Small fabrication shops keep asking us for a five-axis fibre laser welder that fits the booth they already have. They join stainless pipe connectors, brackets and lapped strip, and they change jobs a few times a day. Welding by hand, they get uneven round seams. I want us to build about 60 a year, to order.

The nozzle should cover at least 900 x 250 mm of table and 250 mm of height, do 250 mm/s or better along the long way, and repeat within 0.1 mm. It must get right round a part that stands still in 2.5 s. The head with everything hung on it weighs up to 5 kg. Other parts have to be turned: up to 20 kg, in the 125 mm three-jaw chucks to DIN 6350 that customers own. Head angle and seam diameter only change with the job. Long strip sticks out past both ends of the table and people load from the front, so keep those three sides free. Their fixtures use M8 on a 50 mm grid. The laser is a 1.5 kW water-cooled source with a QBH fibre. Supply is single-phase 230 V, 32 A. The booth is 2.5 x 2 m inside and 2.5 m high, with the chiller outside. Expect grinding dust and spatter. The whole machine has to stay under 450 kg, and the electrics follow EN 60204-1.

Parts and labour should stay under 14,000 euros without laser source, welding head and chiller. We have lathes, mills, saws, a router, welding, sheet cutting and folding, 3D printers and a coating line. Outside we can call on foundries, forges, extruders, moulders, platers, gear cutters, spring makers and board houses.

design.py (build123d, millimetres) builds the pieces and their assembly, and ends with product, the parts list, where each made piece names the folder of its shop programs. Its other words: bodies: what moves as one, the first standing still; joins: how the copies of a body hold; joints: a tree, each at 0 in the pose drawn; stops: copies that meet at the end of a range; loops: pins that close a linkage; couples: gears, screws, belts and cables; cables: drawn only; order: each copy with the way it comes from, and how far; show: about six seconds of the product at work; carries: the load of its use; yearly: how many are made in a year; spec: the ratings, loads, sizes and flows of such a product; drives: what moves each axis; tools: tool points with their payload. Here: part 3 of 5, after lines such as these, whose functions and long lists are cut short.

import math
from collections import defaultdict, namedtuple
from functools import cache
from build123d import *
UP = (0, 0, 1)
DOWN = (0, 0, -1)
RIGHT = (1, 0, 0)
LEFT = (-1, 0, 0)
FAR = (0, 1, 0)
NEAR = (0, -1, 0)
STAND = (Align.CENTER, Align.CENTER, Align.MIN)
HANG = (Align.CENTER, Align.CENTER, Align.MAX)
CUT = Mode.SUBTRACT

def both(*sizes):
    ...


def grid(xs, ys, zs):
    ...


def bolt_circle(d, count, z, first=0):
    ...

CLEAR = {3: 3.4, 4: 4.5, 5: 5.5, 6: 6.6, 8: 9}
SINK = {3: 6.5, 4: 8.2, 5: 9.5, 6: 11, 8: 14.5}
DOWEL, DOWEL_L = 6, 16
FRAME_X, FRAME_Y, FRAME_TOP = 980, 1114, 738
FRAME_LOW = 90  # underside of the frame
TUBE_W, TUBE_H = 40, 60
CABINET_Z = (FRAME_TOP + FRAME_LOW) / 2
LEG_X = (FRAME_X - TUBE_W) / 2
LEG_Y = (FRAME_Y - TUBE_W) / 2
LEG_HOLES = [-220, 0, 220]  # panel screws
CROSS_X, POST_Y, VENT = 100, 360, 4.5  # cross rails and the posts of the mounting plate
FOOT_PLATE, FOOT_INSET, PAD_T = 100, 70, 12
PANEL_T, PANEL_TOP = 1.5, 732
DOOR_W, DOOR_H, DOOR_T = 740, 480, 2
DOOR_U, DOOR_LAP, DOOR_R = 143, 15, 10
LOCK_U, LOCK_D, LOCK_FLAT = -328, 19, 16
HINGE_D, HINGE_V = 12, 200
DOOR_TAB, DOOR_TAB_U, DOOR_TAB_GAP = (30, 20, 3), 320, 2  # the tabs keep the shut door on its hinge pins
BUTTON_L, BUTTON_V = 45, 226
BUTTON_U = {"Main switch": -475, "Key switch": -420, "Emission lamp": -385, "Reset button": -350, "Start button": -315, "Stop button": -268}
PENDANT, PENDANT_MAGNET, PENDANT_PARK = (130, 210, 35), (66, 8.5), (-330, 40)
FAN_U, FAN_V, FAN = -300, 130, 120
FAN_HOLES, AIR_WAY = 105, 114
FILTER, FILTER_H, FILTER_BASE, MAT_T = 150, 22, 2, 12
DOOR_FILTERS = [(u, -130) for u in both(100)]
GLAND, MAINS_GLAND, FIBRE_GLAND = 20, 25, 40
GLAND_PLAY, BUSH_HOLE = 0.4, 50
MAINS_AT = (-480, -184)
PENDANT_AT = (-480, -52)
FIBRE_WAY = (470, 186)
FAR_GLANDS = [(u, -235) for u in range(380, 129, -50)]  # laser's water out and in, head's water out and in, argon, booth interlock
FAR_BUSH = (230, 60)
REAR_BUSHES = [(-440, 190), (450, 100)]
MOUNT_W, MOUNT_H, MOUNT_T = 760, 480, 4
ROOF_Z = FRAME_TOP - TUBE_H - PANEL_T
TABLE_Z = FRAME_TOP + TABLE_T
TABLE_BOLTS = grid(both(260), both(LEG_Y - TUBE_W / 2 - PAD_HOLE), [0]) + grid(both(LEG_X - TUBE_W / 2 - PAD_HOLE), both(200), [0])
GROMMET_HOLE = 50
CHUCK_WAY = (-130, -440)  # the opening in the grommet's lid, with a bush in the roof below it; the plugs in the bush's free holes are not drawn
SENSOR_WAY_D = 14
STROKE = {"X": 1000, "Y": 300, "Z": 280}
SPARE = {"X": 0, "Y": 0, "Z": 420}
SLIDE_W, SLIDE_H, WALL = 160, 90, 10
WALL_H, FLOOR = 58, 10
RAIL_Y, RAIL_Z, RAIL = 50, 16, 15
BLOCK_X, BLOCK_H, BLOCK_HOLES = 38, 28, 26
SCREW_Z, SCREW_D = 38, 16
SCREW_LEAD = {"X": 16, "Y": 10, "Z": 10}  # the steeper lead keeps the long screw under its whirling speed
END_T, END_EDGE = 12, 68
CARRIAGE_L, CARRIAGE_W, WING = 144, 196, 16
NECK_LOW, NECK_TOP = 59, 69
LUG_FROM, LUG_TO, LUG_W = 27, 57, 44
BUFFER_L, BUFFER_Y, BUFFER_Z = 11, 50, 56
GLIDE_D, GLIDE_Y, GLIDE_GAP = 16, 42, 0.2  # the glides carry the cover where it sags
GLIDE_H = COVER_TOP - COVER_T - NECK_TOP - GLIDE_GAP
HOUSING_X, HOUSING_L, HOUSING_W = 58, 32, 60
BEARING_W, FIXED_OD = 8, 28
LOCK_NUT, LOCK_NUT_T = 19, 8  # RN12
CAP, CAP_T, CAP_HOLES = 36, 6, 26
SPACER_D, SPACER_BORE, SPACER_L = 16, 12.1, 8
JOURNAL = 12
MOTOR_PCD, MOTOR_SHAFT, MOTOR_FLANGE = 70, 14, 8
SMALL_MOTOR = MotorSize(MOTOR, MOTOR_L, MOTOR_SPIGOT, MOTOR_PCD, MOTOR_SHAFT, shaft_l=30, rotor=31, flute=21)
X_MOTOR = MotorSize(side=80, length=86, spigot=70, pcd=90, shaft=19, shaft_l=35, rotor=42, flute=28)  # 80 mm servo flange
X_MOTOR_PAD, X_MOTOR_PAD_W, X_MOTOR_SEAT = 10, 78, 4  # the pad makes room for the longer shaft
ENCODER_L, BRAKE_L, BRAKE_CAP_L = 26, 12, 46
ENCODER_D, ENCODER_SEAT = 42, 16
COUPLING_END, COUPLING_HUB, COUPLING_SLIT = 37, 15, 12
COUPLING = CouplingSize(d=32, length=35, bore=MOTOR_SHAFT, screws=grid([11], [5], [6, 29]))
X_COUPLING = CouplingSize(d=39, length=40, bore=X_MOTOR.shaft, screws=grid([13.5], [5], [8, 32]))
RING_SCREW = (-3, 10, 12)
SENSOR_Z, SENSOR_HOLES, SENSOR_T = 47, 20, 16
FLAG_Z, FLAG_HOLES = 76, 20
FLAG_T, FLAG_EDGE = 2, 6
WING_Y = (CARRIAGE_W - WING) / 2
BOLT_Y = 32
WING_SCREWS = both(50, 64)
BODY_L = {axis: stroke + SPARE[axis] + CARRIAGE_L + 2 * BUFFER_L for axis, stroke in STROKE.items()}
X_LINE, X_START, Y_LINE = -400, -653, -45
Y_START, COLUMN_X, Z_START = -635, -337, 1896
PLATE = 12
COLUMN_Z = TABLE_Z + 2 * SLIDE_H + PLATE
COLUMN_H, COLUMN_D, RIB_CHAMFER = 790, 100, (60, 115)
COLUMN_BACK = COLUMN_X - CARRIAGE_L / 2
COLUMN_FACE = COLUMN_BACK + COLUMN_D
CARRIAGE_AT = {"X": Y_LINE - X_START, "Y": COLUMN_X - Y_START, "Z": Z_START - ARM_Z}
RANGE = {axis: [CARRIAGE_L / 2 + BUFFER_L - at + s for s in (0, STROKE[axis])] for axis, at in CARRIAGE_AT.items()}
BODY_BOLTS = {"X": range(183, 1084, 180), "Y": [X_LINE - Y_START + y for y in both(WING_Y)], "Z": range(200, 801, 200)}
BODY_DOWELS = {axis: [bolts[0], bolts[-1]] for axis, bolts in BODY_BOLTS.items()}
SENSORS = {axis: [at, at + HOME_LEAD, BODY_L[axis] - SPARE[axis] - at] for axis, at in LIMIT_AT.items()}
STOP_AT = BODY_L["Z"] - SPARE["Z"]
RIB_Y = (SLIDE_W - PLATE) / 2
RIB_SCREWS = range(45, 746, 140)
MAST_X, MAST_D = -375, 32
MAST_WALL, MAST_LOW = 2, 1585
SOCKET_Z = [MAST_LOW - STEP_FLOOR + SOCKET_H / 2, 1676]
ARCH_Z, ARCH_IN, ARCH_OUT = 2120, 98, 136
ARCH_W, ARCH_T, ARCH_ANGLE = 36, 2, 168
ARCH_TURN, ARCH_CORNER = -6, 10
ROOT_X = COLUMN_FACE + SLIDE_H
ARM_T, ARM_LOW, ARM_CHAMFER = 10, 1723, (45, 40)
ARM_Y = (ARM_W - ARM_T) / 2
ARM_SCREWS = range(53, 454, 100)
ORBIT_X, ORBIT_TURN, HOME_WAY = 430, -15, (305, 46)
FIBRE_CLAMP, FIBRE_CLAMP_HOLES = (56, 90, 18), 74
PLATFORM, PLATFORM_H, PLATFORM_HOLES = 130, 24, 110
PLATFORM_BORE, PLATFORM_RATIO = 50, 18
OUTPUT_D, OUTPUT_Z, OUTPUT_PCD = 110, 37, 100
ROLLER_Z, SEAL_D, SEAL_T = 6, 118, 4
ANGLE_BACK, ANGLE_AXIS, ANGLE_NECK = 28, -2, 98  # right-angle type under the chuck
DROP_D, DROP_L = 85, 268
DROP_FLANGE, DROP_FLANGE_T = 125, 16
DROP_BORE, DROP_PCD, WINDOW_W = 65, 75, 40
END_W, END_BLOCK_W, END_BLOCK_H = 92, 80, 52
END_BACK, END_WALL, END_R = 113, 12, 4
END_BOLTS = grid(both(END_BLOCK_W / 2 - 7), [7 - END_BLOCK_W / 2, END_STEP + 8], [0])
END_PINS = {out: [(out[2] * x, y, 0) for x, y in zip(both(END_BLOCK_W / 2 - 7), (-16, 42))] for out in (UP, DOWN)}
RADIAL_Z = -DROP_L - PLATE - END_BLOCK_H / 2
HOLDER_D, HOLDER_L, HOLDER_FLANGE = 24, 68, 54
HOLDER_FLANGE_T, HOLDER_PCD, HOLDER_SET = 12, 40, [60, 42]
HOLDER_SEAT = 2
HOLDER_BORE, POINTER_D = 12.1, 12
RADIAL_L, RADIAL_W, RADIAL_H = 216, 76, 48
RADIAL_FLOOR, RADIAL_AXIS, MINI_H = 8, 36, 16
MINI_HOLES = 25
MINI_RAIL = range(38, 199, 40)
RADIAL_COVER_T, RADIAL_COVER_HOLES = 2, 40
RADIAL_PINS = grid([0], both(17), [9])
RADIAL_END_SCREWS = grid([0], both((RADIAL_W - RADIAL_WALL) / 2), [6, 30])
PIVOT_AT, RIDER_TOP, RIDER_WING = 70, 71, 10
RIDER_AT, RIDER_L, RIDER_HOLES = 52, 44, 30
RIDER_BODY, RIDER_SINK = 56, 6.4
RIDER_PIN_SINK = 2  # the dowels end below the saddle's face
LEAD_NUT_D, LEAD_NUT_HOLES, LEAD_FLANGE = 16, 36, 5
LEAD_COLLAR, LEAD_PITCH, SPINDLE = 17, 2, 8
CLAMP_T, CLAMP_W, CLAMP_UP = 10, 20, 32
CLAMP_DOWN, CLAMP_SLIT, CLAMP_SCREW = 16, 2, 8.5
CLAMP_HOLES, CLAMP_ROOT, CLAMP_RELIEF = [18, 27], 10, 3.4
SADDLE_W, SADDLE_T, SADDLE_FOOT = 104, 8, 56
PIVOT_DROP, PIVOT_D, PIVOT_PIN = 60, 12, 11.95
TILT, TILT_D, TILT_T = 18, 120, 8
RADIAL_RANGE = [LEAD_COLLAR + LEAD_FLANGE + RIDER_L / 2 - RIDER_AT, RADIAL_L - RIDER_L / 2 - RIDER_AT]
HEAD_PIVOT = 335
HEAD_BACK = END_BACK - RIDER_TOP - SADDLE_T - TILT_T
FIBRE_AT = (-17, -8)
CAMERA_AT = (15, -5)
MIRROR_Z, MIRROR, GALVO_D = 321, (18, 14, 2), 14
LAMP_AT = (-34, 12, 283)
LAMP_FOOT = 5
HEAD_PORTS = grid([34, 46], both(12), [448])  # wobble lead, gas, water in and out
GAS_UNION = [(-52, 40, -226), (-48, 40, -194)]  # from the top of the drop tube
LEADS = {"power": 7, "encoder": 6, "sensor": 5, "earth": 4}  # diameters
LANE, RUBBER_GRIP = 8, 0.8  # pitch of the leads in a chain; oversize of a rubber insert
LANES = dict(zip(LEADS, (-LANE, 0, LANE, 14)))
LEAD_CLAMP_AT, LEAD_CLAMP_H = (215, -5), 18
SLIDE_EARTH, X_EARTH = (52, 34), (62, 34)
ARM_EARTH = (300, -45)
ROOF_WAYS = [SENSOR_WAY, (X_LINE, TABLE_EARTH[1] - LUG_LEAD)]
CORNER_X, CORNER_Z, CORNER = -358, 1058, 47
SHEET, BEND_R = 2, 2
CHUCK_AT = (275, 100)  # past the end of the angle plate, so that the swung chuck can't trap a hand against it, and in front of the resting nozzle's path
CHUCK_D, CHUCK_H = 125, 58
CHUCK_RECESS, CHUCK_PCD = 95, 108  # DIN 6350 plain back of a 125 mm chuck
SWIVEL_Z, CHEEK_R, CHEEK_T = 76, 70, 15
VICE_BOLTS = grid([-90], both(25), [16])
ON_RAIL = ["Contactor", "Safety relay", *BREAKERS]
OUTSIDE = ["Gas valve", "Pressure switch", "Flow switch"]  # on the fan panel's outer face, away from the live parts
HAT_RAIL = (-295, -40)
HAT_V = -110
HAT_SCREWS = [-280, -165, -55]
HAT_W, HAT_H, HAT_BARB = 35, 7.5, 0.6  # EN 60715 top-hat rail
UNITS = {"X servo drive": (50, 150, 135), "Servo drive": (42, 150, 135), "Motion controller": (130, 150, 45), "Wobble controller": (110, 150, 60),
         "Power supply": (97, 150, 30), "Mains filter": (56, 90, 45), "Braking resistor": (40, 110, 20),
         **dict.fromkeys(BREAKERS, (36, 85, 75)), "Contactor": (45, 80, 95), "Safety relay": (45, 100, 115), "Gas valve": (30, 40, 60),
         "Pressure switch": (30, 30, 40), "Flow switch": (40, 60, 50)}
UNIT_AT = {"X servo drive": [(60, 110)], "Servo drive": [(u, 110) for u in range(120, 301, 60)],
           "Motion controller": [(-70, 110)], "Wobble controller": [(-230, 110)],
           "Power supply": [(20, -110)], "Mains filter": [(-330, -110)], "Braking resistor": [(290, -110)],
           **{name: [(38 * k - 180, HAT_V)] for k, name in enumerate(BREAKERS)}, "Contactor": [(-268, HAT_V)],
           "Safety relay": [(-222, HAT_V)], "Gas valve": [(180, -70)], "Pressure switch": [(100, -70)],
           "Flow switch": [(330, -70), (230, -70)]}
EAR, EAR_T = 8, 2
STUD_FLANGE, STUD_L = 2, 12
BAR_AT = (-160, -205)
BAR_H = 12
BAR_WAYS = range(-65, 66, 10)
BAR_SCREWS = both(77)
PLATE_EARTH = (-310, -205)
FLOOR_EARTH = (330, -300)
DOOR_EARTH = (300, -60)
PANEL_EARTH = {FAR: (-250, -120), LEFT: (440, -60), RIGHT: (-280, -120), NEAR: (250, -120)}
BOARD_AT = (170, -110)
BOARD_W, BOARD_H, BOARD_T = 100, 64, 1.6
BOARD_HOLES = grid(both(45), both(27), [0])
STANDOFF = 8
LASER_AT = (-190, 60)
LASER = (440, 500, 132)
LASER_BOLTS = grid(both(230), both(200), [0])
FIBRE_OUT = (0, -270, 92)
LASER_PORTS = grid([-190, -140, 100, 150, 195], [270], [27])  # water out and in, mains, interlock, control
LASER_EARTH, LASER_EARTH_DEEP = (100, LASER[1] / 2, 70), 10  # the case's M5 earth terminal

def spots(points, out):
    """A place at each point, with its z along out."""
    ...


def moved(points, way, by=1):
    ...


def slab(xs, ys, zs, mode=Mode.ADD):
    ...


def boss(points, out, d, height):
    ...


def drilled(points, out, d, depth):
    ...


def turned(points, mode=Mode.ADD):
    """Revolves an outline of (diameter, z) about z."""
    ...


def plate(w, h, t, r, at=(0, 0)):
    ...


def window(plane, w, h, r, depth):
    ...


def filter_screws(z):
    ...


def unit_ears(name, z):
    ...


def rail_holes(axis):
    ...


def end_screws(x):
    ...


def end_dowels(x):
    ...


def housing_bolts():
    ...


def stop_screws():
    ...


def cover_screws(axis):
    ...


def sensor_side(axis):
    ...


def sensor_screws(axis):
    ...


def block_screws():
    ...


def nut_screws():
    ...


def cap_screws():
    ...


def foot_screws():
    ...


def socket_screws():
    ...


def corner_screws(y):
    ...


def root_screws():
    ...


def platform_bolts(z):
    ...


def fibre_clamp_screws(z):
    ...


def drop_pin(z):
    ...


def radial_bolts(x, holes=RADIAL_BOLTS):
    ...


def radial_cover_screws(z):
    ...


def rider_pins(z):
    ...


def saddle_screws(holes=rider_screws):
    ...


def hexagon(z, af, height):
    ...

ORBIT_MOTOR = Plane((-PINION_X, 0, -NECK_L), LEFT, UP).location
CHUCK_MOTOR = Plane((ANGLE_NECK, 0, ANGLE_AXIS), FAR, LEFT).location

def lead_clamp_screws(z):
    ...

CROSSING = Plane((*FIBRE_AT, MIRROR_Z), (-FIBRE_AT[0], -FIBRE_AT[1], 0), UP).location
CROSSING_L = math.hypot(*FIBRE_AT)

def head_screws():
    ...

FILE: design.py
def make_head_body():
    with BuildPart() as head:
        slab((-42, 54), (-32, HEAD_BACK), (283, 333))  # mirror chamber
        slab((0, 54), (-32, HEAD_BACK), (333, 422))  # driver tower
        slab((-42, 0), (12, HEAD_BACK), (333, 422))
        chamfer(head.edges().filter_by(Axis.Z).group_by(Axis.X)[-1], 2)
        slab((-20, 26), (-26, 20), (228, 283))  # focus and window block
        turned([(0, 174), (25, 174), (25, 203), (36, 218), (36, 228), (0, 228)])
        boss([(*FIBRE_AT, 333)], UP, 22, 89)  # collimator
        boss(HEAD_PORTS, DOWN, 10, 26)
        boss([(26, -10, 256)], RIGHT, 9, 10)  # side gas elbow
        boss([(39, -10, 250)], UP, 11, 24)
        slab((12, 45), (-32, -31), (354, 402), CUT)
        slab((-20, 26), (-26, 14), (262, 280), CUT)
        drilled([(*FIBRE_AT, 422)], UP, 16, 422 - MIRROR_Z)
        drilled([(0, 0, MIRROR_Z)], UP, 16, MIRROR_Z - 174)
        drilled([(*CAMERA_AT, 422)], UP, 10, 422 - MIRROR_Z)  # the camera's relay prism is left out
        with Locations(CROSSING):
            slab((-10, CROSSING_L + 18), both(9), both(9), CUT)
            drilled([(0, 0, 0)], NEAR, GALVO_D, 32)
        drilled(head_screws(), FAR, 5, 10)
        drilled([LAMP_AT], DOWN, 5, 10)
        drilled(grid([-12, 3, 18], [-26], [240, 252]), NEAR, 3.4, 1.5)
    return head.part


def make_head_screen():
    with BuildPart() as screen:
        slab((12, 45), (-32.5, -31), (354, 402))
    return screen.part


def make_head_camera():
    with BuildPart() as camera:
        slab((2, 28), (-20, 10), (422, 464))
        chamfer(camera.edges(), 2)
        boss([(*CAMERA_AT, 464)], UP, 10, 16)
    return camera.part


def make_window_drawer():
    with BuildPart() as drawer:
        slab((-20, 26), (-28, 14), (262, 280))
        slab((-10, 16), (-32, -28), (266, 276))
        drilled([(0, 0, 280)], UP, 16, 18)
    return drawer.part


def make_lens():
    with BuildPart() as lens:
        Cylinder(8, 4, align=STAND)
        with Locations((0, 0, -26)):
            Sphere(30, mode=Mode.INTERSECT)
    return lens.part


def make_wobble_mirror():
    with BuildPart() as galvo:  # the galvanometer with its mirror
        Box(*MIRROR, align=HANG)
        boss([(0, MIRROR[1] / 2 - 1, 0)], FAR, 3, 4)
        boss([(0, 10, 0)], FAR, GALVO_D, 22)
    return galvo.part


def make_fold_mirror():
    with BuildPart() as mirror:
        Box(MIRROR[0], MIRROR[0], MIRROR[2], align=STAND)
    return mirror.part


def make_fibre_socket():
    with BuildPart() as socket:  # QBH receiver
        turned([(16, 0), (32, 0), (32, 22), (26, 30), (16, 30)])
    return socket.part


def make_fibre_plug():
    with BuildPart() as plug:  # QBH plug with its bend guard
        turned([(0, 0), (16, 0), (16, 30), (19, 30), (19, 125), (13, 135), (13, 215), (0, 215)])
    return plug.part


def make_spot_lamp():
    with BuildPart() as lamp:
        slab(both(7), (-6, 28), (0, LAMP_FOOT))
        drilled([(0, 0, LAMP_FOOT)], UP, CLEAR[5], LAMP_FOOT)
        boss([(-2, 22, 0)], UP, 9, 64)
        with Locations(Location((-10, 22, 66), (0, 10, 0))):
            Cylinder(11, 50)
        fillet(lamp.edges().filter_by(GeomType.CIRCLE).sort_by(Axis.Z)[-1], 6)
    return lamp.part


def make_lamp_plug():
    with BuildPart() as plug:  # plug and socket, mated
        turned([(3, 0), (6, 0), (8, 20), (7, 22), (15, 36), (15, 50), (11, 55), (3, 55)])
    return plug.part


def make_gas_union():
    with BuildPart() as union:
        turned([(6, 0), (13, 0), (13, 12), (19, 17), (19, 29), (14, 29), (14, 32), (6, 32)])
    return union.part


def make_pilot_laser():
    with BuildPart() as pointer:
        turned([(0, 0), (POINTER_D, 0), (POINTER_D, 34), (8, 40), (0, 40)])
    return pointer.part


# ======== Bought parts: chuck and what stands on the table


def make_chuck_body():
    with BuildPart() as chuck:
        turned([(30, 4), (CHUCK_RECESS, 4), (CHUCK_RECESS, 0), (CHUCK_D, 0), (CHUCK_D, CHUCK_H - 1), (CHUCK_D - 2, CHUCK_H), (30, CHUCK_H)])
        with Locations((0, 0, CHUCK_H)), PolarLocations(40, 3):
            Box(60, 14, 16, align=HANG, mode=CUT)
        with Locations((0, 0, CHUCK_H - 8)), PolarLocations(40, 3):
            Box(60, 22, 5, align=HANG, mode=CUT)
        for x, y, z in bolt_circle(CHUCK_D, 3, 22, 60):  # key pinions
            drilled([(x, y, z)], (x, y, 0), 26, 4)
            boss(moved([(x, y, z)], (x, y, 0), -8 / CHUCK_D), (x, y, 0), 22, 3)
            with Locations(*spots([(x, y, z)], (x, y, 0))):
                Box(10, 10, 14, align=HANG, mode=CUT)
        drilled(bolt_circle(CHUCK_PCD, 3, 0, 30), DOWN, 8, 14)
    return chuck.part


def make_chuck_jaw():
    with BuildPart() as jaw:
        with BuildSketch(Plane.XZ):
            Polygon((8, -16), (60, -16), (60, 4), (46, 4), (46, 8), (32, 8), (32, 12), (8, 12), align=None)
        extrude(amount=7, both=True)
        chamfer(jaw.edges().filter_by(Axis.Z).group_by(Axis.X)[0], 5)
        slab((20, 60), both(11), (-13, -8))
    return jaw.part


def make_workpiece():
    with BuildPart() as tube:
        turned([(13, -16), (16, -16), (16, 12), (19, 12), (19, 13), (16, 13), (16, 32), (13, 32)])
        for side in (LEFT, RIGHT, NEAR, FAR):
            drilled(moved(grid([0], [0], range(17, 28, 5)), side, 8), side, 3.5, 3)
    return tube.part


def make_vice_body():
    with BuildPart() as vice:
        plate(230, 124, 16, 6)
        slab((-80, 110), both(50), (16, 48))
        slab((-80, 90), both(30), (22, 48), CUT)
        drilled(VICE_BOLTS, UP, CLEAR[8], 16)
    return vice.part


def make_vice_jaws():
    with BuildPart() as jaws:  # closed, with their spindle
        slab((-80, -20), both(50), (48, 80))
        slab((-56, -53), both(50), (62, 80), CUT)
        boss([(-20, 0, 60)], RIGHT, 16, 150)
        slab((90, 110), both(25), (48, 74))
        drilled(grid([-80], both(32), [65]), LEFT, 9, 6)  # sunk screws of the jaw plate
    return jaws.part


def make_table_grommet():
    with BuildPart() as grommet:
        turned([(45, -12), (GROMMET_HOLE, -12), (GROMMET_HOLE, 0), (62, 0), (60, 2.5), (51, 2.5), (50, 3.5), (0, 3.5), (0, 1), (45, 1)])
        drilled([(9, -7, 4)], UP, 21, 4)
    return grommet.part


def make_grommet_shutter():
    with BuildPart() as shutter:
        Cylinder(24, 2.5, align=STAND)
        drilled([(-17, 5, 3)], UP, 25, 3)
    return shutter.part


def make_weld_sample():
    with BuildPart() as sample:  # two flat bars, lapped and welded
        slab((0, 42), both(126), (0, 6))
        slab((0, 18), both(126), (6, 12))
    return sample.part


# ======== Bought parts: cabinet fittings and electrics


def make_levelling_foot():
    with BuildPart() as foot:
        turned([(0, -28), (60, -28), (60, -23.5), (27, -16), (23, -13), (10, -13), (10, 0), (12, 0), (12, 80), (0, 80)])
        hexagon(-7, 17, 7)
    return foot.part


def make_hinge_pin():
    with BuildPart() as half:
        turned([(0, -30), (6, -30), (HINGE_D, -26), (HINGE_D, 0), (7, 0), (7, 21), (5, 22), (0, 22)])
        slab((-HINGE_D / 2, 0), both(3), (-26, 0))  # weld foot
    return half.part


def make_hinge_socket():
    with BuildPart() as half:
        turned([(0, 30), (6, 30), (HINGE_D - 1, 26), (HINGE_D - 1, 0), (7.2, 0), (7.2, 23), (0, 23)])
        slab((DOOR_T - HINGE_D / 2, 0), (-16, -4), (0, 26))  # weld foot
    return half.part


def make_lock_barrel():
    with BuildPart() as barrel:
        Cylinder(LOCK_D / 2, 16, align=HANG)
        Box(LOCK_D, LOCK_FLAT, 16, align=HANG, mode=Mode.INTERSECT)
        Cylinder(11.5, 2.5, align=STAND)
        drilled([(0, 0, 2.5)], UP, 13.1, 19)
    return barrel.part


def make_lock_plug():
    with BuildPart() as plug:
        turned([(0, -16.1), (13, -16.1), (13, 2.55), (16, 2.55), (16, 4), (0, 4)])
        slab(both(4), both(4), (-18, -16))
        slab(both(4), both(1), (-4, 4), CUT)
        drilled([(0, 0, -18)], DOWN, 4, 10)
    return plug.part


def make_lock_cam():
    grip = -DOOR_T - PANEL_T
    with BuildPart() as cam:
        with BuildSketch(Plane.XZ):
            Polygon((-8, -19.5), (20, -19.5), (20, grip - 2), (35, grip - 2), (35, grip), (18, grip), (18, -16.1), (-8, -16.1), align=None)
        extrude(amount=8, both=True)
        slab(both(4.03), both(4.03), (-18, -16), CUT)
        drilled([(0, 0, -18)], UP, CLEAR[4], 2)
    return cam.part


def panel_fitting(front, neck, back):
    """A fitting whose neck passes a panel; outlines are (diameter, z) from either face."""
    turned([*front, (neck, 0), (neck, -PANEL_T), *[(d, -PANEL_T - z) for d, z in back]])


def make_stop_button():
    with BuildPart() as button:
        panel_fitting([(0, 39), (30, 38), (40, 32), (40, 24), (20, 20), (20, 11), (29.5, 11), (29.5, 0)], 22,
                      [(22, 14), (20, 14), (20, BUTTON_L), (0, BUTTON_L)])
    return button.part


def make_push_button():
    with BuildPart() as button:
        panel_fitting([(0, 12), (22, 12), (22, 11), (29.5, 11), (29.5, 0)], 22, [(22, 14), (20, 14), (20, BUTTON_L), (0, BUTTON_L)])
    return button.part


def make_emission_lamp():
    with BuildPart() as lamp:
        panel_fitting([(0, 22), (16, 21), (26, 15), (26, 6), (29.5, 6), (29.5, 0)], 22, [(22, 14), (20, 14), (20, BUTTON_L), (0, BUTTON_L)])
    return lamp.part


def key_lug():
    """Lies in the notch of the panel's hole, so that a switch can't turn."""
    slab(both(1.5), (10, 12.7), (-PANEL_T, 0))


def make_key_switch():
    with BuildPart() as switch:
        panel_fitting([(0, 20), (22, 20), (22, 11), (29.5, 11), (29.5, 0)], 22, [(22, 14), (20, 14), (20, BUTTON_L), (0, BUTTON_L)])
        key_lug()
        slab(both(1.2), both(10), (20, 42))  # the key
    return switch.part


def make_main_switch():
    with BuildPart() as switch:
        panel_fitting([(0, 10), (22, 10)], 22, [(46, 0), (46, BUTTON_L), (0, BUTTON_L)])
        key_lug()
    return switch.part


def make_teach_pendant():
    w, h, d = PENDANT
    with BuildPart() as pendant:
        plate(w, h, d, 14)
        chamfer(pendant.edges().group_by(Axis.Z)[-1], 3)
        window(Plane((0, 15, d)), 108, 66, 2, 1)  # screen
        with Locations((0, -60, d)), GridLocations(22, 20, 5, 3):
            Box(16, 14, 1.5, align=STAND)
        with Locations((35, 76, d)):  # stop button
            Cylinder(10, 12, align=STAND)
            boss([(0, 0, 12)], UP, 30, 10)
        slab((-w / 2 - 5, -w / 2), both(30), (8, 26))  # enabling switch
        boss([(0, -h / 2, d / 2)], NEAR, 14, 20)
        drilled([(0, 0, 0)], DOWN, *PENDANT_MAGNET)
    return pendant.part


def make_switch_handle():
    with BuildPart() as handle:
        plate(64, 64, 4, 5)
        Cylinder(17, 14, align=STAND)
        slab(both(5), both(22), (4, 30))
        drilled([(0, 0, 0)], DOWN, 22, 12)
    return handle.part


def make_cable_gland(m=GLAND, bore=12):
    with BuildPart() as gland:  # drawn at one bore, whatever its cap closes it to
        panel_fitting([(bore, m + 6), (m - 3, m + 6), (m + 3, m), (m + 3, 6), (m + 6, 6), (m + 6, 0)], m, [(m, 9), (bore, 9)])
    return gland.part


def make_cable_bush():
    with BuildPart() as bush:
        panel_fitting([(0, 3), (56, 3), (58, 0)], BUSH_HOLE, [(58, 0), (56, 3), (0, 3)])
        for kind, d in LEADS.items():
            drilled(grid([LANES[kind]], [-LANE, 0, LANE], [3]), UP, d, PANEL_T + 6)
    return bush.part


def make_roof_grommet():
    with BuildPart() as grommet:
        panel_fitting([(5, 2.5), (18, 2.5), (20, 0)], SENSOR_WAY_D, [(16, 0), (13, 2.5), (5, 2.5)])
    return grommet.part


def make_sleeve_grommet():
    with BuildPart() as grommet:
        turned([(7, 2), (18, 2), (18, 0), (SENSOR_WAY_D + RUBBER_GRIP, 0), (SENSOR_WAY_D + RUBBER_GRIP, 1 - PLATE),
                (SENSOR_WAY_D - 1, -PLATE), (7, -PLATE)])
    return grommet.part


def make_fan():
    with BuildPart() as fan:
        plate(FAN, FAN, 25, 6)
        drilled([(0, 0, 25)], UP, FAN - 4, 25)
        Cylinder(21, 24, align=STAND)
        with PolarLocations(0, 2, 45, 180):
            Box(FAN, 5, 3, align=STAND)
        with Locations((0, 0, 14)), PolarLocations(37, 7):
            Box(36, 24, 1.5, rotation=(40, 0, 0))
        drilled(filter_screws(0), DOWN, 4, 12)
    return fan.part


def make_filter_grille():
    with BuildPart() as grille:
        plate(FILTER, FILTER, FILTER_H, 6)
        drilled([(0, 0, 0)], DOWN, AIR_WAY, MAT_T)
        with Locations((0, -4, FILTER_H - 2)), GridLocations(0, 14, 1, 7):  # louvres, opening downward
            Box(90, 8, 28, rotation=(35, 0, 0), mode=CUT)
        drilled(filter_screws(0), DOWN, CLEAR[4], FILTER_BASE)
        drilled(filter_screws(FILTER_H), UP, SINK[4], FILTER_H - FILTER_BASE)
    return grille.part


def make_unit(name):
    """A cased unit with a rail clip or two fixing ears; its terminals or ports are one strip on its front"""
    w, h, d = UNITS[name]
    with BuildPart() as unit:
        plate(w, h, d - 8, 2)
        slab(both(min(w / 2 - 3, 14)), both(h / 2 - 6), (d - 8, d))
        with Locations((0, 0, d / 2 - 4)), GridLocations(w, h / 6, 2, 5):
            Box(2, 3, d / 2, mode=CUT)
        if name in ON_RAIL:
            for across, height in ((h, (0, 2.5)), (HAT_W - 2 * HAT_BARB, (0, HAT_H)), (HAT_W, (HAT_H - 1, HAT_H))):
                slab(both(w), both(across / 2), height, CUT)
        else:
            plate(min(w, 30), h + 4 * EAR, EAR_T, 3)
            drilled(grid([0], both(h / 2 + EAR), [EAR_T]), UP, CLEAR[4], EAR_T)
    return unit.part


def make_hat_rail():
    with BuildPart() as rail:
        slab(HAT_RAIL, both(HAT_W / 2), (HAT_H - 1, HAT_H))
        slab(HAT_RAIL, both(13.5), (0, HAT_H))
        slab(HAT_RAIL, both(12.5), (1, HAT_H), CUT)
        drilled(grid(HAT_SCREWS, [0], [1]), UP, CLEAR[4], 1)
    return rail.part


def make_earth_bar():
    with BuildPart() as bar:
        plate(2 * BAR_SCREWS[1] + 12, 10, BAR_H, 1)
        drilled(grid(BAR_WAYS, [0], [BAR_H]), UP, 5, 8)
        drilled(grid(BAR_SCREWS, [0], [BAR_H]), UP, CLEAR[4], BAR_H)
        boss(grid(BAR_WAYS, [5], [8]), FAR, 6, 3)  # terminal screws
    return bar.part


def make_earth_stud():
    with BuildPart() as stud:
        turned([(0, 0), (13, 0), (13, STUD_FLANGE), (5, STUD_FLANGE), (5, STUD_L), (0, STUD_L)])
    return stud.part


def make_earth_lug():
    with BuildPart() as lug:
        plate(10, 22, 1, 4.9, at=(0, 6))
        slab(both(3), (10, 20), (0, 5))
        drilled([(0, 0, 1)], UP, 5.3, 1)
    return lug.part


def make_laser_source():
    w, d, h = LASER
    with BuildPart() as laser:
        plate(w + 44, d, 3, 4)
        plate(w, d, h, 4)
        drilled(LASER_BOLTS, DOWN, CLEAR[6], 3)
        boss([FIBRE_OUT], FAR, 34, 20)
        boss(LASER_PORTS, NEAR, 16, 20)
        drilled([LASER_EARTH], FAR, 5, LASER_EARTH_DEEP)
    return laser.part


# ======== Where each copy stands, on which body, and in which order it goes in

PLACES = defaultdict(list)
BODIES = defaultdict(list, frame=[])
JOINS, JOINTS, STOPS = [], [], []
COUPLES, DRIVES, LOOPS = [], [], []
HERE = Location()
LUGS = {}
SLIDE = {"X": Plane((X_LINE, X_START, TABLE_Z), FAR, UP).location, "Y": Pos(Y_START, Y_LINE, TABLE_Z + SLIDE_H),
         "Z": Plane((COLUMN_FACE, Y_LINE, Z_START), DOWN, RIGHT).location}
CARRIAGE = {axis: SLIDE[axis] * Pos(at, 0, 0) for axis, at in CARRIAGE_AT.items()}
LINKS = {"X": ("frame", "cross slide"), "Y": ("cross slide", "column"), "Z": ("column", "arm")}
MOTORS = {axis: SLIDE[axis] * Plane((-END_T - pad, 0, SCREW_Z), plugs, RIGHT).location
          for axis, pad, plugs in (("X", X_MOTOR_PAD, FAR), ("Y", 0, NEAR), ("Z", 0, DOWN))}
COLUMN = Pos(COLUMN_BACK, Y_LINE, COLUMN_Z)
ARCH = Pos(MAST_X, Y_LINE, ARCH_Z) * Rot(0, 0, ARCH_TURN)
ARM = Pos(ROOT_X + PLATE, Y_LINE, ARM_LOW)
ORBIT_SEAT = ARM * Pos(ORBIT_X, 0, 0) * Rot(180, 0, 0)
ORBIT = ARM * Pos(ORBIT_X, 0, -OUTPUT_Z) * Rot(0, 0, ORBIT_TURN)
RADIAL = ORBIT * Plane((-END_W / 2, END_BACK, RADIAL_Z), LEFT, NEAR).location
SADDLE = RADIAL * Pos(PIVOT_AT, PIVOT_DROP, RIDER_TOP)
DISC = SADDLE * Pos(0, 0, SADDLE_T) * Rot(0, 0, TILT)
TORCH = DISC * Plane((0, HEAD_PIVOT, TILT_T + HEAD_BACK), LEFT, NEAR).location
SWIVEL = Pos(*CHUCK_AT, TABLE_Z + PLATE + SWIVEL_Z)
CHUCK_SEAT = SWIVEL * Pos(0, 0, -ANGLE_AXIS)
MOTORS |= {"C": ORBIT_SEAT * ORBIT_MOTOR, "chuck": CHUCK_SEAT * CHUCK_MOTOR}
SIDES = {out: Plane((out[0] * FRAME_X / 2, out[1] * FRAME_Y / 2, CABINET_Z), (-out[1], out[0], 0), out).location
         for out in (NEAR, FAR, LEFT, RIGHT)}
FACES = {out: side * Pos(0, 0, PANEL_T) for out, side in SIDES.items()}
MOUNT = Plane((CROSS_X + TUBE_W / 2, 0, CABINET_Z), FAR, RIGHT).location
LASER_SEAT = Pos(*LASER_AT, FRAME_LOW + TUBE_H + SHEET)
MOTOR_TORQUE, MOTOR_PEAK = 1.27, 3.8
X_MOTOR_TORQUE, X_MOTOR_PEAK = 2.39, 6.1  # the drive's torque limit holds X to the peak thrust of the other slides
SCREW_EFFICIENCY, GEAR_EFFICIENCY = 0.9, 0.95
BRAKED = ("Z", "C")


def point(frame, at=(0, 0, 0)):
    return [round(v, 3) for v in (frame * Pos(*at)).position]


def heading(frame, way):
    return [round(v, 6) for v in ((frame * Pos(*way)).position - frame.position).normalized()]


def fit(piece, body, frame, places=(HERE,), way=UP, travel=60, join=None):
    """Places copies of a piece and gives the step that puts them in; join is (the copies that hold them, how)."""
    names = []
    for place in places:
        PLACES[piece].append(frame * place)
        names.append(f"{piece}-{len(PLACES[piece])}")
    BODIES[body] += names
    if join:
        JOINS.extend([name, other, join[1]] for name in names for other in join[0])
    return {"put": names, "from": heading(frame, way), "travel": travel}


def strung(piece, body, frame, ends):
    """A fitting that hangs in a lead or hose, from one end toward the other."""
    return fit(piece, body, frame, spots(ends[:1], Vector(ends[1]) - Vector(ends[0])), LEFT, 20)


def last(piece):
    return f"{piece}-{len(PLACES[piece])}"


def screws(piece, body, frame, points, out, seat=0):
    """Screws along out, their heads seated this far above the points."""
    return fit(piece, body, frame, spots(moved(points, out, seat), out), out, int(piece.rpartition("x")[2]) + 8)


def dowels(body, frame, points, out, host):
    return fit("Dowel", body, frame, spots(moved(points, out, -DOWEL_L / 2), out), out, 30, ([host], "press"))


def unit(*steps):
    """The parts of one bought unit go in together."""
    return steps[0] | {"put": [name for step in steps for name in step["put"]]}


def aside(name, steps, frame, way, travel):
    return [{"group": name, "steps": steps}, {"put": ["@" + name], "from": heading(frame, way), "travel": travel}]


def joint(name, kind, on, moves, frame, at, axis, **more):
    JOINTS.append({"name": name, "type": kind, "on": on, "moves": moves, "at": point(frame, at), "axis": heading(frame, axis), **more})


def stops(name, ends, first, second=None):
    STOPS.extend({"joint": name, "at": at, "between": pair} for at, pair in zip(ends, (first, second or first)))


def earthed(name, body, frame, stud_on=None, screw="Button M5x10"):
    """A ring terminal on a toothed washer, under a screw or under the nut of a welded stud; its wire leaves along y."""
    seat = frame * Pos(0, 0, STUD_FLANGE if stud_on else 0)
    LUGS[name] = seat * Pos(0, 0, 0.6)
    steps = [fit("Toothed washer", body, seat, travel=20), fit("Earth lug", body, LUGS[name], travel=20)]
    if stud_on:
        return [fit("Earth stud", body, frame, travel=20, join=([stud_on], "weld")), *steps,
                fit("Nut M5", body, LUGS[name], [Pos(0, 0, 1)], travel=20)]
    return [*steps, screws(screw, body, LUGS[name], [(0, 0, 1)], UP)]


def servo(axis, fixed, turning):
    kind, brake = ("Brake servo", BRAKE_L) if axis in BRAKED else ("Servo", 0)
    frame, size, torque, peak = MOTORS[axis], SMALL_MOTOR, MOTOR_TORQUE, MOTOR_PEAK
    if axis == "X":
        kind, size, torque, peak = "X servo", X_MOTOR, X_MOTOR_TORQUE, X_MOTOR_PEAK
    motor = unit(fit(f"{kind} stator", fixed, frame, way=DOWN), fit(f"{kind} rotor", turning, frame), fit(f"{kind} cap", fixed, frame),
                 fit(f"{kind} encoder", fixed, frame, [Pos(0, 0, -size.length - brake - ENCODER_SEAT)]),
                 *([fit("Servo brake", fixed, frame)] if brake else []))
    gain = SCREW_EFFICIENCY * 2000 * math.pi / SCREW_LEAD[axis] if axis in STROKE else GEAR_EFFICIENCY * PLATFORM_RATIO
    speed = {"X": 300, "Y": 300, "Z": 200, "C": 180, "chuck": 360}[axis]
    DRIVES.append({"joint": axis, "by": motor["put"][:2], "rated": round(torque * gain - 0.5), "peak": round(peak * gain - 0.5),
                   "speed": speed, "brake": axis in BRAKED})
    return [motor, screws("Screw M5x16", fixed, frame, bolt_circle(size.pcd, 4, -MOTOR_FLANGE, 45), DOWN)]


def build_cabinet():
    steps, rings = [], []
    for z, rear in ((FRAME_LOW + TUBE_H / 2, "Long rail"), (FRAME_TOP - TUBE_H / 2, "Rear rail")):  # all seams are MIG welds
        level = Pos(0, 0, z)
        ends = fit("Short rail", "frame", level, [Rot(0, 0, turn) * Pos(0, LEG_Y, 0) for turn in (180, 0)], travel=100)
        ring = [fit(piece, "frame", level, [Pos(x, 0, 0) * Rot(0, 0, turn)], travel=100, join=(ends["put"], "weld"))
                for piece, x, turn in ((rear, -LEG_X, 90), ("Long rail", LEG_X, -90), ("Cross rail", CROSS_X, 90))]
        rings.append([ends, *ring])
    rails = [dict(zip((NEAR, FAR, LEFT, RIGHT, "cross"), unit(*ring)["put"])) for ring in rings]
    corners = [(RIGHT, FAR), (LEFT, FAR), (LEFT, NEAR), (RIGHT, NEAR)]
    feet = [Pos(x[0] * (FRAME_X / 2 - FOOT_INSET), y[1] * (FRAME_Y / 2 - FOOT_INSET), 0) * Rot(0, 0, 90 * k)
            for k, (x, y) in enumerate(corners)]
    steps += rings[0]
    steps += [fit("Foot plate", "frame", foot, [Pos(0, 0, FRAME_LOW - PAD_T)], DOWN, 30, ([rails[0][x], rails[0][y]], "weld"))
              for foot, (x, y) in zip(feet, corners)]
    steps += [fit("Leg", "frame", HERE, [Plane((x[0] * LEG_X, y[1] * LEG_Y, CABINET_Z), (0, 0, x[0] * y[1]), y).location],
                  join=([r[s] for r in rails for s in (x, y)], "weld")) for x, y in corners]
    steps += [fit("Leg", "frame", HERE, [Plane((CROSS_X, y, CABINET_Z), UP, FAR).location for y in both(POST_Y)],
                  join=([r["cross"] for r in rails], "weld")),
              fit("Cabinet floor", "frame", Pos(0, 0, FRAME_LOW + TUBE_H), travel=600, join=(list(rails[0].values()), "weld")),
              *aside("top frame", [*rings[1], fit("Cabinet roof", "frame", Pos(0, 0, ROOF_Z), way=DOWN,
                                                  join=(list(rails[1].values()), "weld"))], HERE, UP, 100)]
    for x, y, _ in TABLE_BOLTS:
        out = (0, int(math.copysign(1, y)), 0) if abs(y) > abs(x) else (int(math.copysign(1, x)), 0, 0)
        steps.append(fit("Table pad", "frame", Plane((x, y, FRAME_TOP - PAD_T), out, UP).location, join=([rails[1][out]], "weld")))
    return steps + [
        *earthed("floor", "frame", Pos(*FLOOR_EARTH, FRAME_LOW + TUBE_H + SHEET), "Cabinet floor-1"),
        fit("Roof grommet", "frame", HERE, [Pos(*at, ROOF_Z + PANEL_T) for at in ROOF_WAYS], travel=20, join=(["Cabinet roof-1"], "snap")),
        fit("Cable bush", "frame", Pos(*CHUCK_WAY, ROOF_Z + PANEL_T) * Rot(0, 0, 180), travel=20, join=(["Cabinet roof-1"], "snap")),
        fit("Nut M12", "frame", HERE, [foot * Pos(0, 0, FRAME_LOW - PAD_T - 10.8) for foot in feet], DOWN, 30),
        fit("Levelling foot", "frame", HERE, [foot * Pos(0, 0, 28) for foot in feet], DOWN, 90)]


def build_electrics():
    face, board = MOUNT * Pos(0, 0, MOUNT_T), MOUNT * Pos(*BOARD_AT, MOUNT_T + STANDOFF)
    bar = face * Pos(*BAR_AT, 0)
    wired = [fit("Mounting plate", "frame", MOUNT), fit("Hat rail", "frame", face, [Pos(0, HAT_V, 0)]),
             screws("Button M4x6", "frame", face, grid(HAT_SCREWS, [HAT_V], [1]), UP),
             fit("Earth bar", "frame", bar), screws("Screw M4x16", "frame", bar, grid(BAR_SCREWS, [0], [BAR_H]), UP)]
    for name in [name for name in UNITS if name not in OUTSIDE]:
        wired.append(fit(name, "frame", face, [Pos(*at, 0) for at in UNIT_AT[name]], travel=150,
                         join=(["Hat rail-1"], "snap") if name in ON_RAIL else None))
        if name not in ON_RAIL:
            wired.append(screws("Screw M4x6", "frame", face, unit_ears(name, EAR_T), UP))
    wired += [fit("Standoff", "frame", board, spots(moved(BOARD_HOLES, DOWN, STANDOFF), UP)),
              fit("Interface board", "frame", board, travel=150), screws("Button M3x6", "frame", board, BOARD_HOLES, UP, BOARD_T),
              *earthed("plate", "frame", face * Pos(*PLATE_EARTH, 0) * Rot(0, 0, -90), screw="Button M5x12"),
              fit("Nut M5", "frame", MOUNT, spots([(*PLATE_EARTH, 0)], DOWN), DOWN)]
    return [*aside("wired plate", wired, MOUNT, UP, 500), screws("Button M5x10", "frame", face, grid(both(POST_Y), LEG_HOLES, [0]), UP),
            fit("Laser source", "frame", LASER_SEAT, way=LEFT, travel=600), screws("Screw M6x12", "frame", LASER_SEAT, LASER_BOLTS, UP, 3),
            fit("Nut M6", "frame", LASER_SEAT, spots(moved(LASER_BOLTS, DOWN, SHEET), DOWN), DOWN, 30),
            *earthed("laser", "frame", LASER_SEAT * Plane(LASER_EARTH, UP, FAR).location)]


def air_filter(body, frame):
    return [unit(fit("Filter grille", body, frame), fit("Filter mat", body, frame)),
            screws("Button M4x10", body, frame, filter_screws(FILTER_BASE), UP) | {"travel": 40}]

def build_door():
    door, hinge_u = FACES[RIGHT] * Pos(DOOR_U, 0, 0), (DOOR_W + HINGE_D) / 2 + 1
    hinges, lock = [Plane((hinge_u, v, HINGE_D / 2), UP, FAR).location
                    for v in both(HINGE_V)], door * Pos(LOCK_U, 0, DOOR_T) * Rot(0, 0, 180)
    joint("door", "hinge", "frame", "door", door, (hinge_u, 0, HINGE_D / 2), FAR, range=[0, 180], after={"door lock": 90}, lifts_off=True)
    joint("door lock", "hinge", "door", "door lock", lock, (0, 0, 0), UP, range=[0, 90])
    tabs = [Plane((u, DOOR_H / 2 - DOOR_LAP - DOOR_TAB_GAP, -DOOR_TAB[1] / 2), RIGHT, NEAR).location for u in both(DOOR_TAB_U)]
    leaf = aside("door leaf", [fit("Door", "door", door), fit("Hinge socket", "door", door, hinges, join=(["Door-1"], "weld")),
                               fit("Door tab", "door", door, tabs, DOWN, join=(["Door-1"], "weld"))], door, FAR, 24)
    leaf[-1] |= {"turn": {"at": point(door * hinges[0]), "axis": heading(door, FAR), "angle": 90}}  # it is hung standing open
    return [
        fit("Hinge pin", "frame", door, hinges, join=(["Front panel-1"], "weld")),
        *leaf,
        *[step for at in DOOR_FILTERS for step in (
            *air_filter("door", door * Pos(*at, DOOR_T)), fit("Nut M4", "door", door * Pos(*at, 0), spots(filter_screws(0), DOWN), DOWN))],
        unit(fit("Lock barrel", "door", lock), fit("Lock plug", "door lock", lock)),
        fit("Lock ring", "door", lock, spots([(0, 0, -DOOR_T)], DOWN), DOWN),
        fit("Lock cam", "door lock", lock, way=DOWN),
        screws("Button M4x8", "door lock", lock, [(0, 0, -19.5)], DOWN),
        *earthed("door", "door", door * Pos(*DOOR_EARTH, 0) * Rot(180, 0, 0), "Door-1")]


def build_panels():
    def through(out, piece, places, nut=None, panel=None, turn=0):
        step = fit(piece, "frame", FACES[out], [Pos(*at, 0) * Rot(0, 0, turn) for at in places], join=([panel], "snap") if panel else None)
        return [step, fit(nut, "frame", FACES[out], spots([(*at, -PANEL_T) for at in places], DOWN), DOWN)] if nut else [step]

    fan, switch, steps = FACES[FAR] * Pos(FAN_U, FAN_V, 0), FACES[RIGHT] * Pos(BUTTON_U["Main switch"], BUTTON_V, 0), []
    panels = {
        FAR: [fit("Fan panel", "frame", SIDES[FAR]), *through(FAR, "Cable gland", FAR_GLANDS, "Gland nut"),
              *through(FAR, "Cable bush", [FAR_BUSH], panel="Fan panel-1"),
              fit("Fan", "frame", fan, [Pos(0, 0, -PANEL_T) * Rot(180, 0, 0)], DOWN), *air_filter("frame", fan),
              *[step for name in OUTSIDE for step in (
                  fit(name, "frame", FACES[FAR], [Pos(*at, 0) for at in UNIT_AT[name]]),
                  screws("Screw M4x10", "frame", FACES[FAR], unit_ears(name, EAR_T), UP),
                  fit("Nut M4", "frame", SIDES[FAR], spots(unit_ears(name, 0), DOWN), DOWN))]],
        LEFT: [fit("Rear panel", "frame", SIDES[LEFT]), *through(LEFT, "Mains gland", [MAINS_AT], "Mains gland nut"),
               *through(LEFT, "Cable gland", [PENDANT_AT], "Gland nut"), *through(LEFT, "Fibre gland", [FIBRE_WAY], "Fibre gland nut"),
               *[through(LEFT, "Cable bush", [at], panel="Rear panel-1", turn=turn)[0] for at, turn in zip(REAR_BUSHES, (180, 90))]],
        RIGHT: [fit("Front panel", "frame", SIDES[RIGHT]), *build_door(),
                *[step for piece, u in list(BUTTON_U.items())[1:] for step in through(RIGHT, piece, [(u, BUTTON_V)], "Collar nut")],
                fit("Main switch", "frame", switch, way=DOWN), fit("Switch handle", "frame", switch)],
        NEAR: [fit("Side panel", "frame", SIDES[NEAR])]}
    for out, put in panels.items():
        sheet = put[0]["put"][0]
        steps += aside("dressed " + sheet, put + earthed(out, "frame", SIDES[out] * Pos(*PANEL_EARTH[out], 0) * Rot(180, 0, 0), sheet),
                       FACES[out], UP, 80)
        steps.append(screws("Button M5x10", "frame", FACES[out], grid(both(LEG_Y if out[0] else LEG_X), LEG_HOLES, [0]), UP))
    park = FACES[RIGHT] * Pos(*PENDANT_PARK, 0)
    return steps + [unit(fit("Teach pendant", "frame", park), fit("Pendant magnet", "frame", park, join=(["Front panel-1"], "magnet")))]


def build_slide(axis, host):
    frame, rider, length = SLIDE[axis], CARRIAGE[axis], BODY_L[axis]
    (fixed, moving), turning, side = LINKS[axis], f"{axis} screw", sensor_side(axis)
    along = lambda *xs, way=RIGHT: [Plane((x, 0, SCREW_Z), (0, way[0], 0), way).location for x in xs]
    shoulder, tail = HOUSING_X + 2 * BEARING_W, frame * Pos(length, 0, 0) * Rot(0, 0, 180)
    nut, motor_plate, coupling, hubs, earth = (("X ball nut", "X motor plate", "X coupling", X_COUPLING, X_EARTH) if axis == "X" else
                                               ("Ball nut", "Motor plate", "Coupling", COUPLING, SLIDE_EARTH))
    coupled = along(COUPLING_END - hubs.length)
    steps = [
        dowels(fixed, frame, grid(BODY_DOWELS[axis], [0], [0]), UP, host),
        fit(f"{axis} body", fixed, frame),
        screws("Screw M8x25" if axis == "Y" else "Screw M8x22", fixed, frame, grid(BODY_BOLTS[axis], both(BOLT_Y), [FLOOR]), UP),
        fit(f"{axis} rail", fixed, frame, [Pos(0, y, RAIL_Z) for y in both(RAIL_Y)]),
        screws("Screw M4x16", fixed, frame, grid(rail_holes(axis), both(RAIL_Y), [RAIL_Z + RAIL]), UP, -5.3),
        *[fit("Guide block", moving, rider, [Pos(x, y, RAIL_Z) for y in both(RAIL_Y)], LEFT, length) for x in both(-BLOCK_X)],
        *aside(f"{axis} spindle", [
            unit(fit(f"{axis} ball screw", turning, frame, along(shoulder)), fit(nut, moving, rider, along(LUG_TO, way=LEFT))),
            fit("Carriage", moving, rider, way=LEFT, travel=length),
            screws("Screw M5x20", moving, rider, nut_screws(), RIGHT, 10),
            fit("Bearing block", fixed, frame, along(HOUSING_X, way=LEFT), LEFT, 80),
            *[unit(fit("Bearing 7001 outer", fixed, frame, seat, LEFT), fit("Bearing 7001 inner", turning, frame, seat))
              for seat in (along(shoulder, way=LEFT), along(HOUSING_X))],
            fit("Bearing cap", fixed, frame, along(HOUSING_X, way=LEFT), LEFT),
            screws("Screw M4x12", fixed, frame * along(HOUSING_X, way=LEFT)[0], cap_screws(), UP, CAP_T),
            fit("Bearing spacer", turning, frame, along(HOUSING_X, way=LEFT), LEFT),
            fit("Lock nut", turning, frame, along(HOUSING_X - SPACER_L, way=LEFT), LEFT),
            screws("Set screw M3x4", turning, frame * along(HOUSING_X - SPACER_L, way=LEFT)[0], [(0, JOURNAL / 2, LOCK_NUT_T / 2)], FAR, 4),  # its brass pad is left out
            unit(fit("Bearing 6000 outer", fixed, frame, along(length), RIGHT), fit("Bearing 6000 inner", turning, frame, along(length))),
            fit("Circlip", turning, frame, along(length + BEARING_W), RIGHT, join=([f"{axis} ball screw-1"], "snap"))], frame, UP, 120),
        screws("Screw M4x25", moving, rider, block_screws(), UP, -4.5),
        screws("Screw M5x20", fixed, frame, housing_bolts(), DOWN),  # tightened with the nut run up to the block
        fit("Cover glide", moving, rider, [Pos(0, y, NECK_TOP) for y in both(GLIDE_Y)]),
        screws("Button M4x10", moving, rider, grid([0], both(GLIDE_Y), [NECK_TOP + GLIDE_H]), UP, -4.5),
        fit(coupling, turning, frame, coupled, LEFT, join=([f"{axis} ball screw-1"], "clamp"))]
    buffers = []
    for piece, end, spare in ((motor_plate, frame, 0), ("Tail plate", tail, SPARE[axis])):
        stack = [fit("Buffer", fixed, end, spots([(spare, BUFFER_Y * (-1 if spare else 1), BUFFER_Z)], RIGHT), RIGHT)]
        if spare:
            steps += [fit("Stop block", fixed, frame, [Pos(STOP_AT, 0, 0)]), screws("Screw M6x25", fixed, frame, stop_screws(), FAR),
                      stack.pop()]
        steps.append(dowels(fixed, end, end_dowels(0), LEFT, f"{axis} body-1"))
        steps += aside(f"{axis} {piece.removeprefix('X ').lower()}", [fit(piece, fixed, end), *stack], end, LEFT, 60)
        steps[-1] |= {"path": [moved([(0, 0, 0)], heading(end, way), far)[0] for way, far in ((LEFT, 20), (UP, 200))]}
        steps.append(screws("Screw M5x16", fixed, end, end_screws(-END_T), LEFT, -5.5))
        buffers.append([last("Carriage"), last("Buffer")])
    steps += [*servo(axis, fixed, turning), screws("Screw M4x12", turning, frame * coupled[0], hubs.screws, FAR)]
    JOINS.append([last(coupling), DRIVES[-1]["by"][1], "clamp"])
    wall = lambda x, y, z: Plane((x, side[1] * y, z), (-side[1], 0, 0), side).location
    steps += [
        fit("Limit sensor", fixed, frame, [wall(x, SLIDE_W / 2, SENSOR_Z) for x in SENSORS[axis]], side),
        screws("Screw M3x12", fixed, frame, sensor_screws(axis), side, 6),
        fit("Sensor flag", moving, rider, [wall(0, CARRIAGE_W / 2, FLAG_Z)], side),
        screws("Screw M3x8", moving, rider * wall(0, CARRIAGE_W / 2, FLAG_Z), grid(both(FLAG_HOLES / 2), [0], [FLAG_T]), UP),
        *earthed(axis, fixed, frame * Plane((-END_T, *earth), FAR, LEFT).location),
        fit(f"{axis} cover", fixed, frame),
        screws("Button M4x10", fixed, frame, cover_screws(axis), UP)]
    sense = -1 if axis == "Z" else 1  # Z counts upward, toward its motor
    ends = [sense * end for end in RANGE[axis]]
    joint(axis, "slide", fixed, moving, rider, (0, 0, SCREW_Z), (sense, 0, 0), range=sorted(ends))
    joint(turning, "hinge", fixed, turning, frame, (shoulder, 0, SCREW_Z), RIGHT)
    stops(axis, ends, *buffers)
    COUPLES.append({"follows": turning, "drive": axis, "ratio": -sense * 360 / SCREW_LEAD[axis],
                    "between": [f"{axis} ball screw-1", last(nut)], "unit": True})
    return steps


def build_column():
    foot, face, corner = CARRIAGE["Y"] * Pos(0, 0, SLIDE_H), COLUMN * Pos(COLUMN_D, 0, 0), Pos(CORNER_X, Y_LINE - SLIDE_W / 2, CORNER_Z)
    return [
        dowels("column", foot, grid([0], both(WING_Y), [0]), UP, "Carriage-2"),
        *aside("column frame", [
            fit("Column rib", "column", COLUMN, [Pos(0, -RIB_Y, 0)]),
            fit("Corner bracket", "column", corner, way=NEAR),
            screws("Screw M4x20", "column", COLUMN, corner_screws(PLATE / 2 - RIB_Y), FAR),
            fit("Column plate", "column", face, way=RIGHT),
            fit("Column rib", "column", COLUMN, [Pos(0, RIB_Y, 0)], FAR),
            *[fit(piece, "column", Pos(MAST_X, Y_LINE, z), way=LEFT, travel=120)
              for piece, z in zip(("Mast step", "Mast clamp"), SOCKET_Z)],
            screws("Screw M5x16", "column", face, grid([0], both(RIB_Y), RIB_SCREWS) + socket_screws(), RIGHT, -5.5),
            fit("Column foot", "column", foot, way=DOWN),
            screws("Screw M6x20", "column", foot, foot_screws(), DOWN, -6.5)], HERE, UP, 60),
        screws("Screw M6x16", "column", foot, grid(WING_SCREWS, both(WING_Y), [PLATE]), UP, -6.5)]


def build_mast():
    return [
        *aside("fibre arch", [  # TIG welds
            fit("Arch strip", "column", ARCH),
            *[fit("Arch cheek", "column", ARCH, [Plane.XZ.offset(y).location], way, join=(["Arch strip-1"], "weld"))
              for y, way in ((ARCH_W / 2, NEAR), (-ARCH_W / 2 - ARCH_T, FAR))],
            fit("Mast", "column", Pos(MAST_X, Y_LINE, MAST_LOW), way=DOWN, join=(["Arch strip-1"], "weld"))], HERE, UP, 500),
        fit("Star knob", "column", HERE, spots([(MAST_X - MAST_D / 2 - 25, Y_LINE, SOCKET_Z[1])], LEFT), LEFT)]


def platform_motor(axis, fixed):
    steps = servo(axis, fixed, f"{axis} rotor")
    JOINS.append([last("Platform pinion"), DRIVES[-1]["by"][1], "clamp"])
    return steps + [screws("Screw M3x10", f"{axis} rotor", MOTORS[axis], [RING_SCREW], LEFT) | {"travel": 60}]


def platform(axis, housing, fixed, turning, seat, turn):
    prefix, rotor = housing.split()[0], f"{axis} rotor"
    step = unit(fit(housing, fixed, seat, travel=80), fit(f"{prefix} output", turning, seat, [Rot(0, 0, turn)]),
                fit("Platform pinion", rotor, MOTORS[axis]),
                fit("Roller inner", fixed, seat, [Pos(0, 0, ROLLER_Z)]), fit("Roller outer", turning, seat, [Pos(0, 0, ROLLER_Z)]),
                fit("Platform seal", fixed, seat, [Pos(0, 0, PLATFORM_H - SEAL_T)]))
    joint(axis, "hinge", fixed, turning, seat, (0, 0, OUTPUT_Z), DOWN if axis == "C" else UP,
          **({"range": [-190 - ORBIT_TURN, 190 - ORBIT_TURN]} if axis == "C" else {}))
    joint(rotor, "hinge", fixed, rotor, MOTORS[axis], (0, 0, 0), UP)
    COUPLES.append({"follows": rotor, "drive": axis, "ratio": PLATFORM_RATIO, "between": [last("Platform pinion"), f"{prefix} output-1"],
                    "unit": True})
    return step


def build_arm():
    root, clamp, bore = CARRIAGE["Z"] * Pos(0, 0, SLIDE_H), ARM * Pos(*LEAD_CLAMP_AT, PLATE), ARM * Pos(ORBIT_X, 0, PLATE)
    return [
        dowels("arm", root, grid([0], both(WING_Y), [0]), UP, "Carriage-3"),
        *aside("arm frame", [
            fit("Arm floor", "arm", ARM),
            fit("Arm side", "arm", ARM, [Pos(0, y, 0) for y in both(ARM_Y)]),
            screws("Screw M4x16", "arm", ARM, grid(ARM_SCREWS, both(ARM_Y), [0]), DOWN, -4.5),
            fit("Arm root", "arm", root, way=DOWN),
            screws("Screw M5x20", "arm", root, root_screws(), DOWN, -5.5)], HERE, RIGHT, 60),
        screws("Screw M6x16", "arm", root, grid(WING_SCREWS, both(WING_Y), [PLATE]), UP, -6.5),
        *earthed("C", "arm", ARM * Pos(*ARM_EARTH, PLATE) * Rot(0, 0, 90)),
        fit("Lead clamp", "arm", clamp),
        screws("Screw M4x20", "arm", clamp, lead_clamp_screws(LEAD_CLAMP_H), UP, -4.5),
        fit("Sleeve grommet", "arm", ARM, [Pos(*HOME_WAY, PLATE)], join=(["Arm floor-1"], "press")),
        platform("C", "Orbit housing", "arm", "drop tube", ORBIT_SEAT, -ORBIT_TURN),
        screws("Screw M6x35", "arm", ORBIT_SEAT, platform_bolts(PLATFORM_H), UP) | {"travel": 80},
        *platform_motor("C", "arm"),
        fit("Fibre clamp", "arm", bore),
        screws("Screw M4x20", "arm", bore, fibre_clamp_screws(FIBRE_CLAMP[2]), UP, -4.5)]


def build_wrist():
    tube, rider, outer = "drop tube", RADIAL * Pos(RIDER_AT, 0, 0), RADIAL * Pos(RADIAL_L, 0, 0)
    upper, lower = ORBIT * Pos(0, 0, -DROP_L - PLATE), ORBIT * Pos(0, 0, RADIAL_Z - END_BLOCK_H / 2 - PLATE)
    block, holder = ORBIT * Pos(0, 0, RADIAL_Z), lower * Pos(0, 0, HOLDER_SEAT) * Rot(180, 0, 45)
    on_axis = lambda x, across=FAR: Plane((x, 0, RADIAL_AXIS), across, RIGHT).location
    clamp, wheel = outer * on_axis(END_T), outer * on_axis(END_T + CLAMP_T + 2)
    joint("handwheel", "hinge", tube, "handwheel", wheel, (0, 0, 0), UP, holds_by=["Spindle clamp-1", "Lead screw-1"],
          range=sorted(-360 * end / LEAD_PITCH for end in RADIAL_RANGE))
    joint("radius", "slide", tube, "saddle", rider, (0, 0, RADIAL_AXIS), RIGHT, range=RADIAL_RANGE)
    COUPLES.append({"follows": "radius", "drive": "handwheel", "ratio": -LEAD_PITCH / 360, "between": ["Lead nut-1", "Lead screw-1"],
                    "unit": True})
    stops("radius", RADIAL_RANGE, ["Lead nut-1", "Lead screw-1"], ["Radial carriage-1", "Radial end-1"])
    return [
        fit("Drop tube", tube, ORBIT, way=DOWN),
        screws("Screw M5x25", tube, ORBIT, bolt_circle(OUTPUT_PCD, 6, -DROP_FLANGE_T), DOWN) | {"travel": DROP_L + 40},
        dowels(tube, ORBIT, drop_pin(-DROP_L), DOWN, "Drop tube-1"),
        fit("Upper plate", tube, upper, way=DOWN),
        screws("Screw M5x16", tube, upper, bolt_circle(DROP_PCD, 4, 0), DOWN, -5.5),
        *aside("radial slide", [
            fit("Radial body", tube, RADIAL),
            fit("Spindle bush", tube, RADIAL, [on_axis(0)], LEFT, join=(["Radial body-1"], "press")),
            fit("Radial rail", tube, RADIAL, [Pos(0, 0, RADIAL_FLOOR)]),
            screws("Screw M3x12", tube, RADIAL, grid(MINI_RAIL, [0], [RADIAL_FLOOR + 5.5]), UP),
            fit("Radial block", "saddle", rider, [Pos(0, 0, RADIAL_FLOOR)], RIGHT, RADIAL_L),
            *aside("radial spindle", [
                fit("Radial carriage", "saddle", rider),
                unit(fit("Lead nut", "saddle", rider, [on_axis(-RIDER_L / 2)], LEFT, 260),
                     fit("Lead screw", "handwheel", RADIAL, [on_axis(0, DOWN)])),
                screws("Screw M4x12", "saddle", rider, grid([-RIDER_L / 2], both(LEAD_NUT_HOLES / 2), [RADIAL_AXIS]), LEFT, LEAD_FLANGE)],
                RADIAL, RIGHT, 230),
            screws("Screw M3x20", "saddle", rider, grid(both(MINI_HOLES / 2), both(MINI_HOLES / 2), [RADIAL_H - 1]), UP, -RIDER_SINK),
            *aside("radial end", [fit("Radial end", tube, outer),
                                  fit("Spindle bush", tube, outer, [on_axis(0)], RIGHT, join=(["Radial end-1"], "press"))],
                   RADIAL, RIGHT, 60),
            screws("Screw M4x16", tube, outer, moved(RADIAL_END_SCREWS, RIGHT, END_T), RIGHT, -4.5),
            fit("Radial cover", tube, RADIAL, [Pos(0, 0, RADIAL_H)]),
            screws("Button M3x8", tube, RADIAL, radial_cover_screws(RADIAL_H + RADIAL_COVER_T), UP),
            fit("Spindle clamp", tube, clamp),
            screws("Screw M4x16", tube, clamp, grid([-x for x in CLAMP_HOLES], [0], [CLAMP_T]), UP),
            fit("Clamping lever", tube, clamp, [Plane((CLAMP_SCREW, CLAMP_W / 2, CLAMP_T / 2), RIGHT, FAR).location], FAR),
            fit("Handwheel", "handwheel", wheel),
            screws("Set screw M4x6", "handwheel", wheel, [(0, -9.5, 9)], NEAR),
            dowels(tube, RADIAL, RADIAL_PINS, LEFT, "Radial body-1"),
            fit("End block", tube, block, way=RIGHT),
            screws("Screw M5x30", tube, block, radial_bolts(END_WALL + 2 - END_BLOCK_W / 2), RIGHT),
            fit("Sleeve grommet", tube, block, spots([(0, END_BACK, 0)], FAR), FAR, join=(["End block-1"], "press")),
            *[dowels(tube, block, moved(END_PINS[out], out, END_BLOCK_H / 2), out, "End block-1") for out in (UP, DOWN)],
            fit("Lower plate", tube, lower, way=DOWN)], HERE, DOWN, 60),
        screws("Screw M6x70", tube, lower, END_BOLTS, DOWN, -6.5),
        fit("Pointer holder", tube, holder),
        screws("Screw M4x20", tube, holder, bolt_circle(HOLDER_PCD, 4, HOLDER_FLANGE_T), UP) | {"travel": HOLDER_L + 30},
        fit("Pilot laser", tube, holder, [Pos(0, 0, HOLDER_L - 24)]),
        screws("Set screw M4x6", tube, holder, [(0, HOLDER_D / 2, HOLDER_SET[0])], FAR),
        strung("Gas union", tube, ORBIT, GAS_UNION),
        dowels("saddle", rider, rider_pins(RIDER_TOP - RIDER_PIN_SINK), UP, "Radial carriage-1"),
        fit("Saddle", "saddle", SADDLE),
        screws("Screw M5x12", "saddle", SADDLE, saddle_screws(), UP, -5.5)]
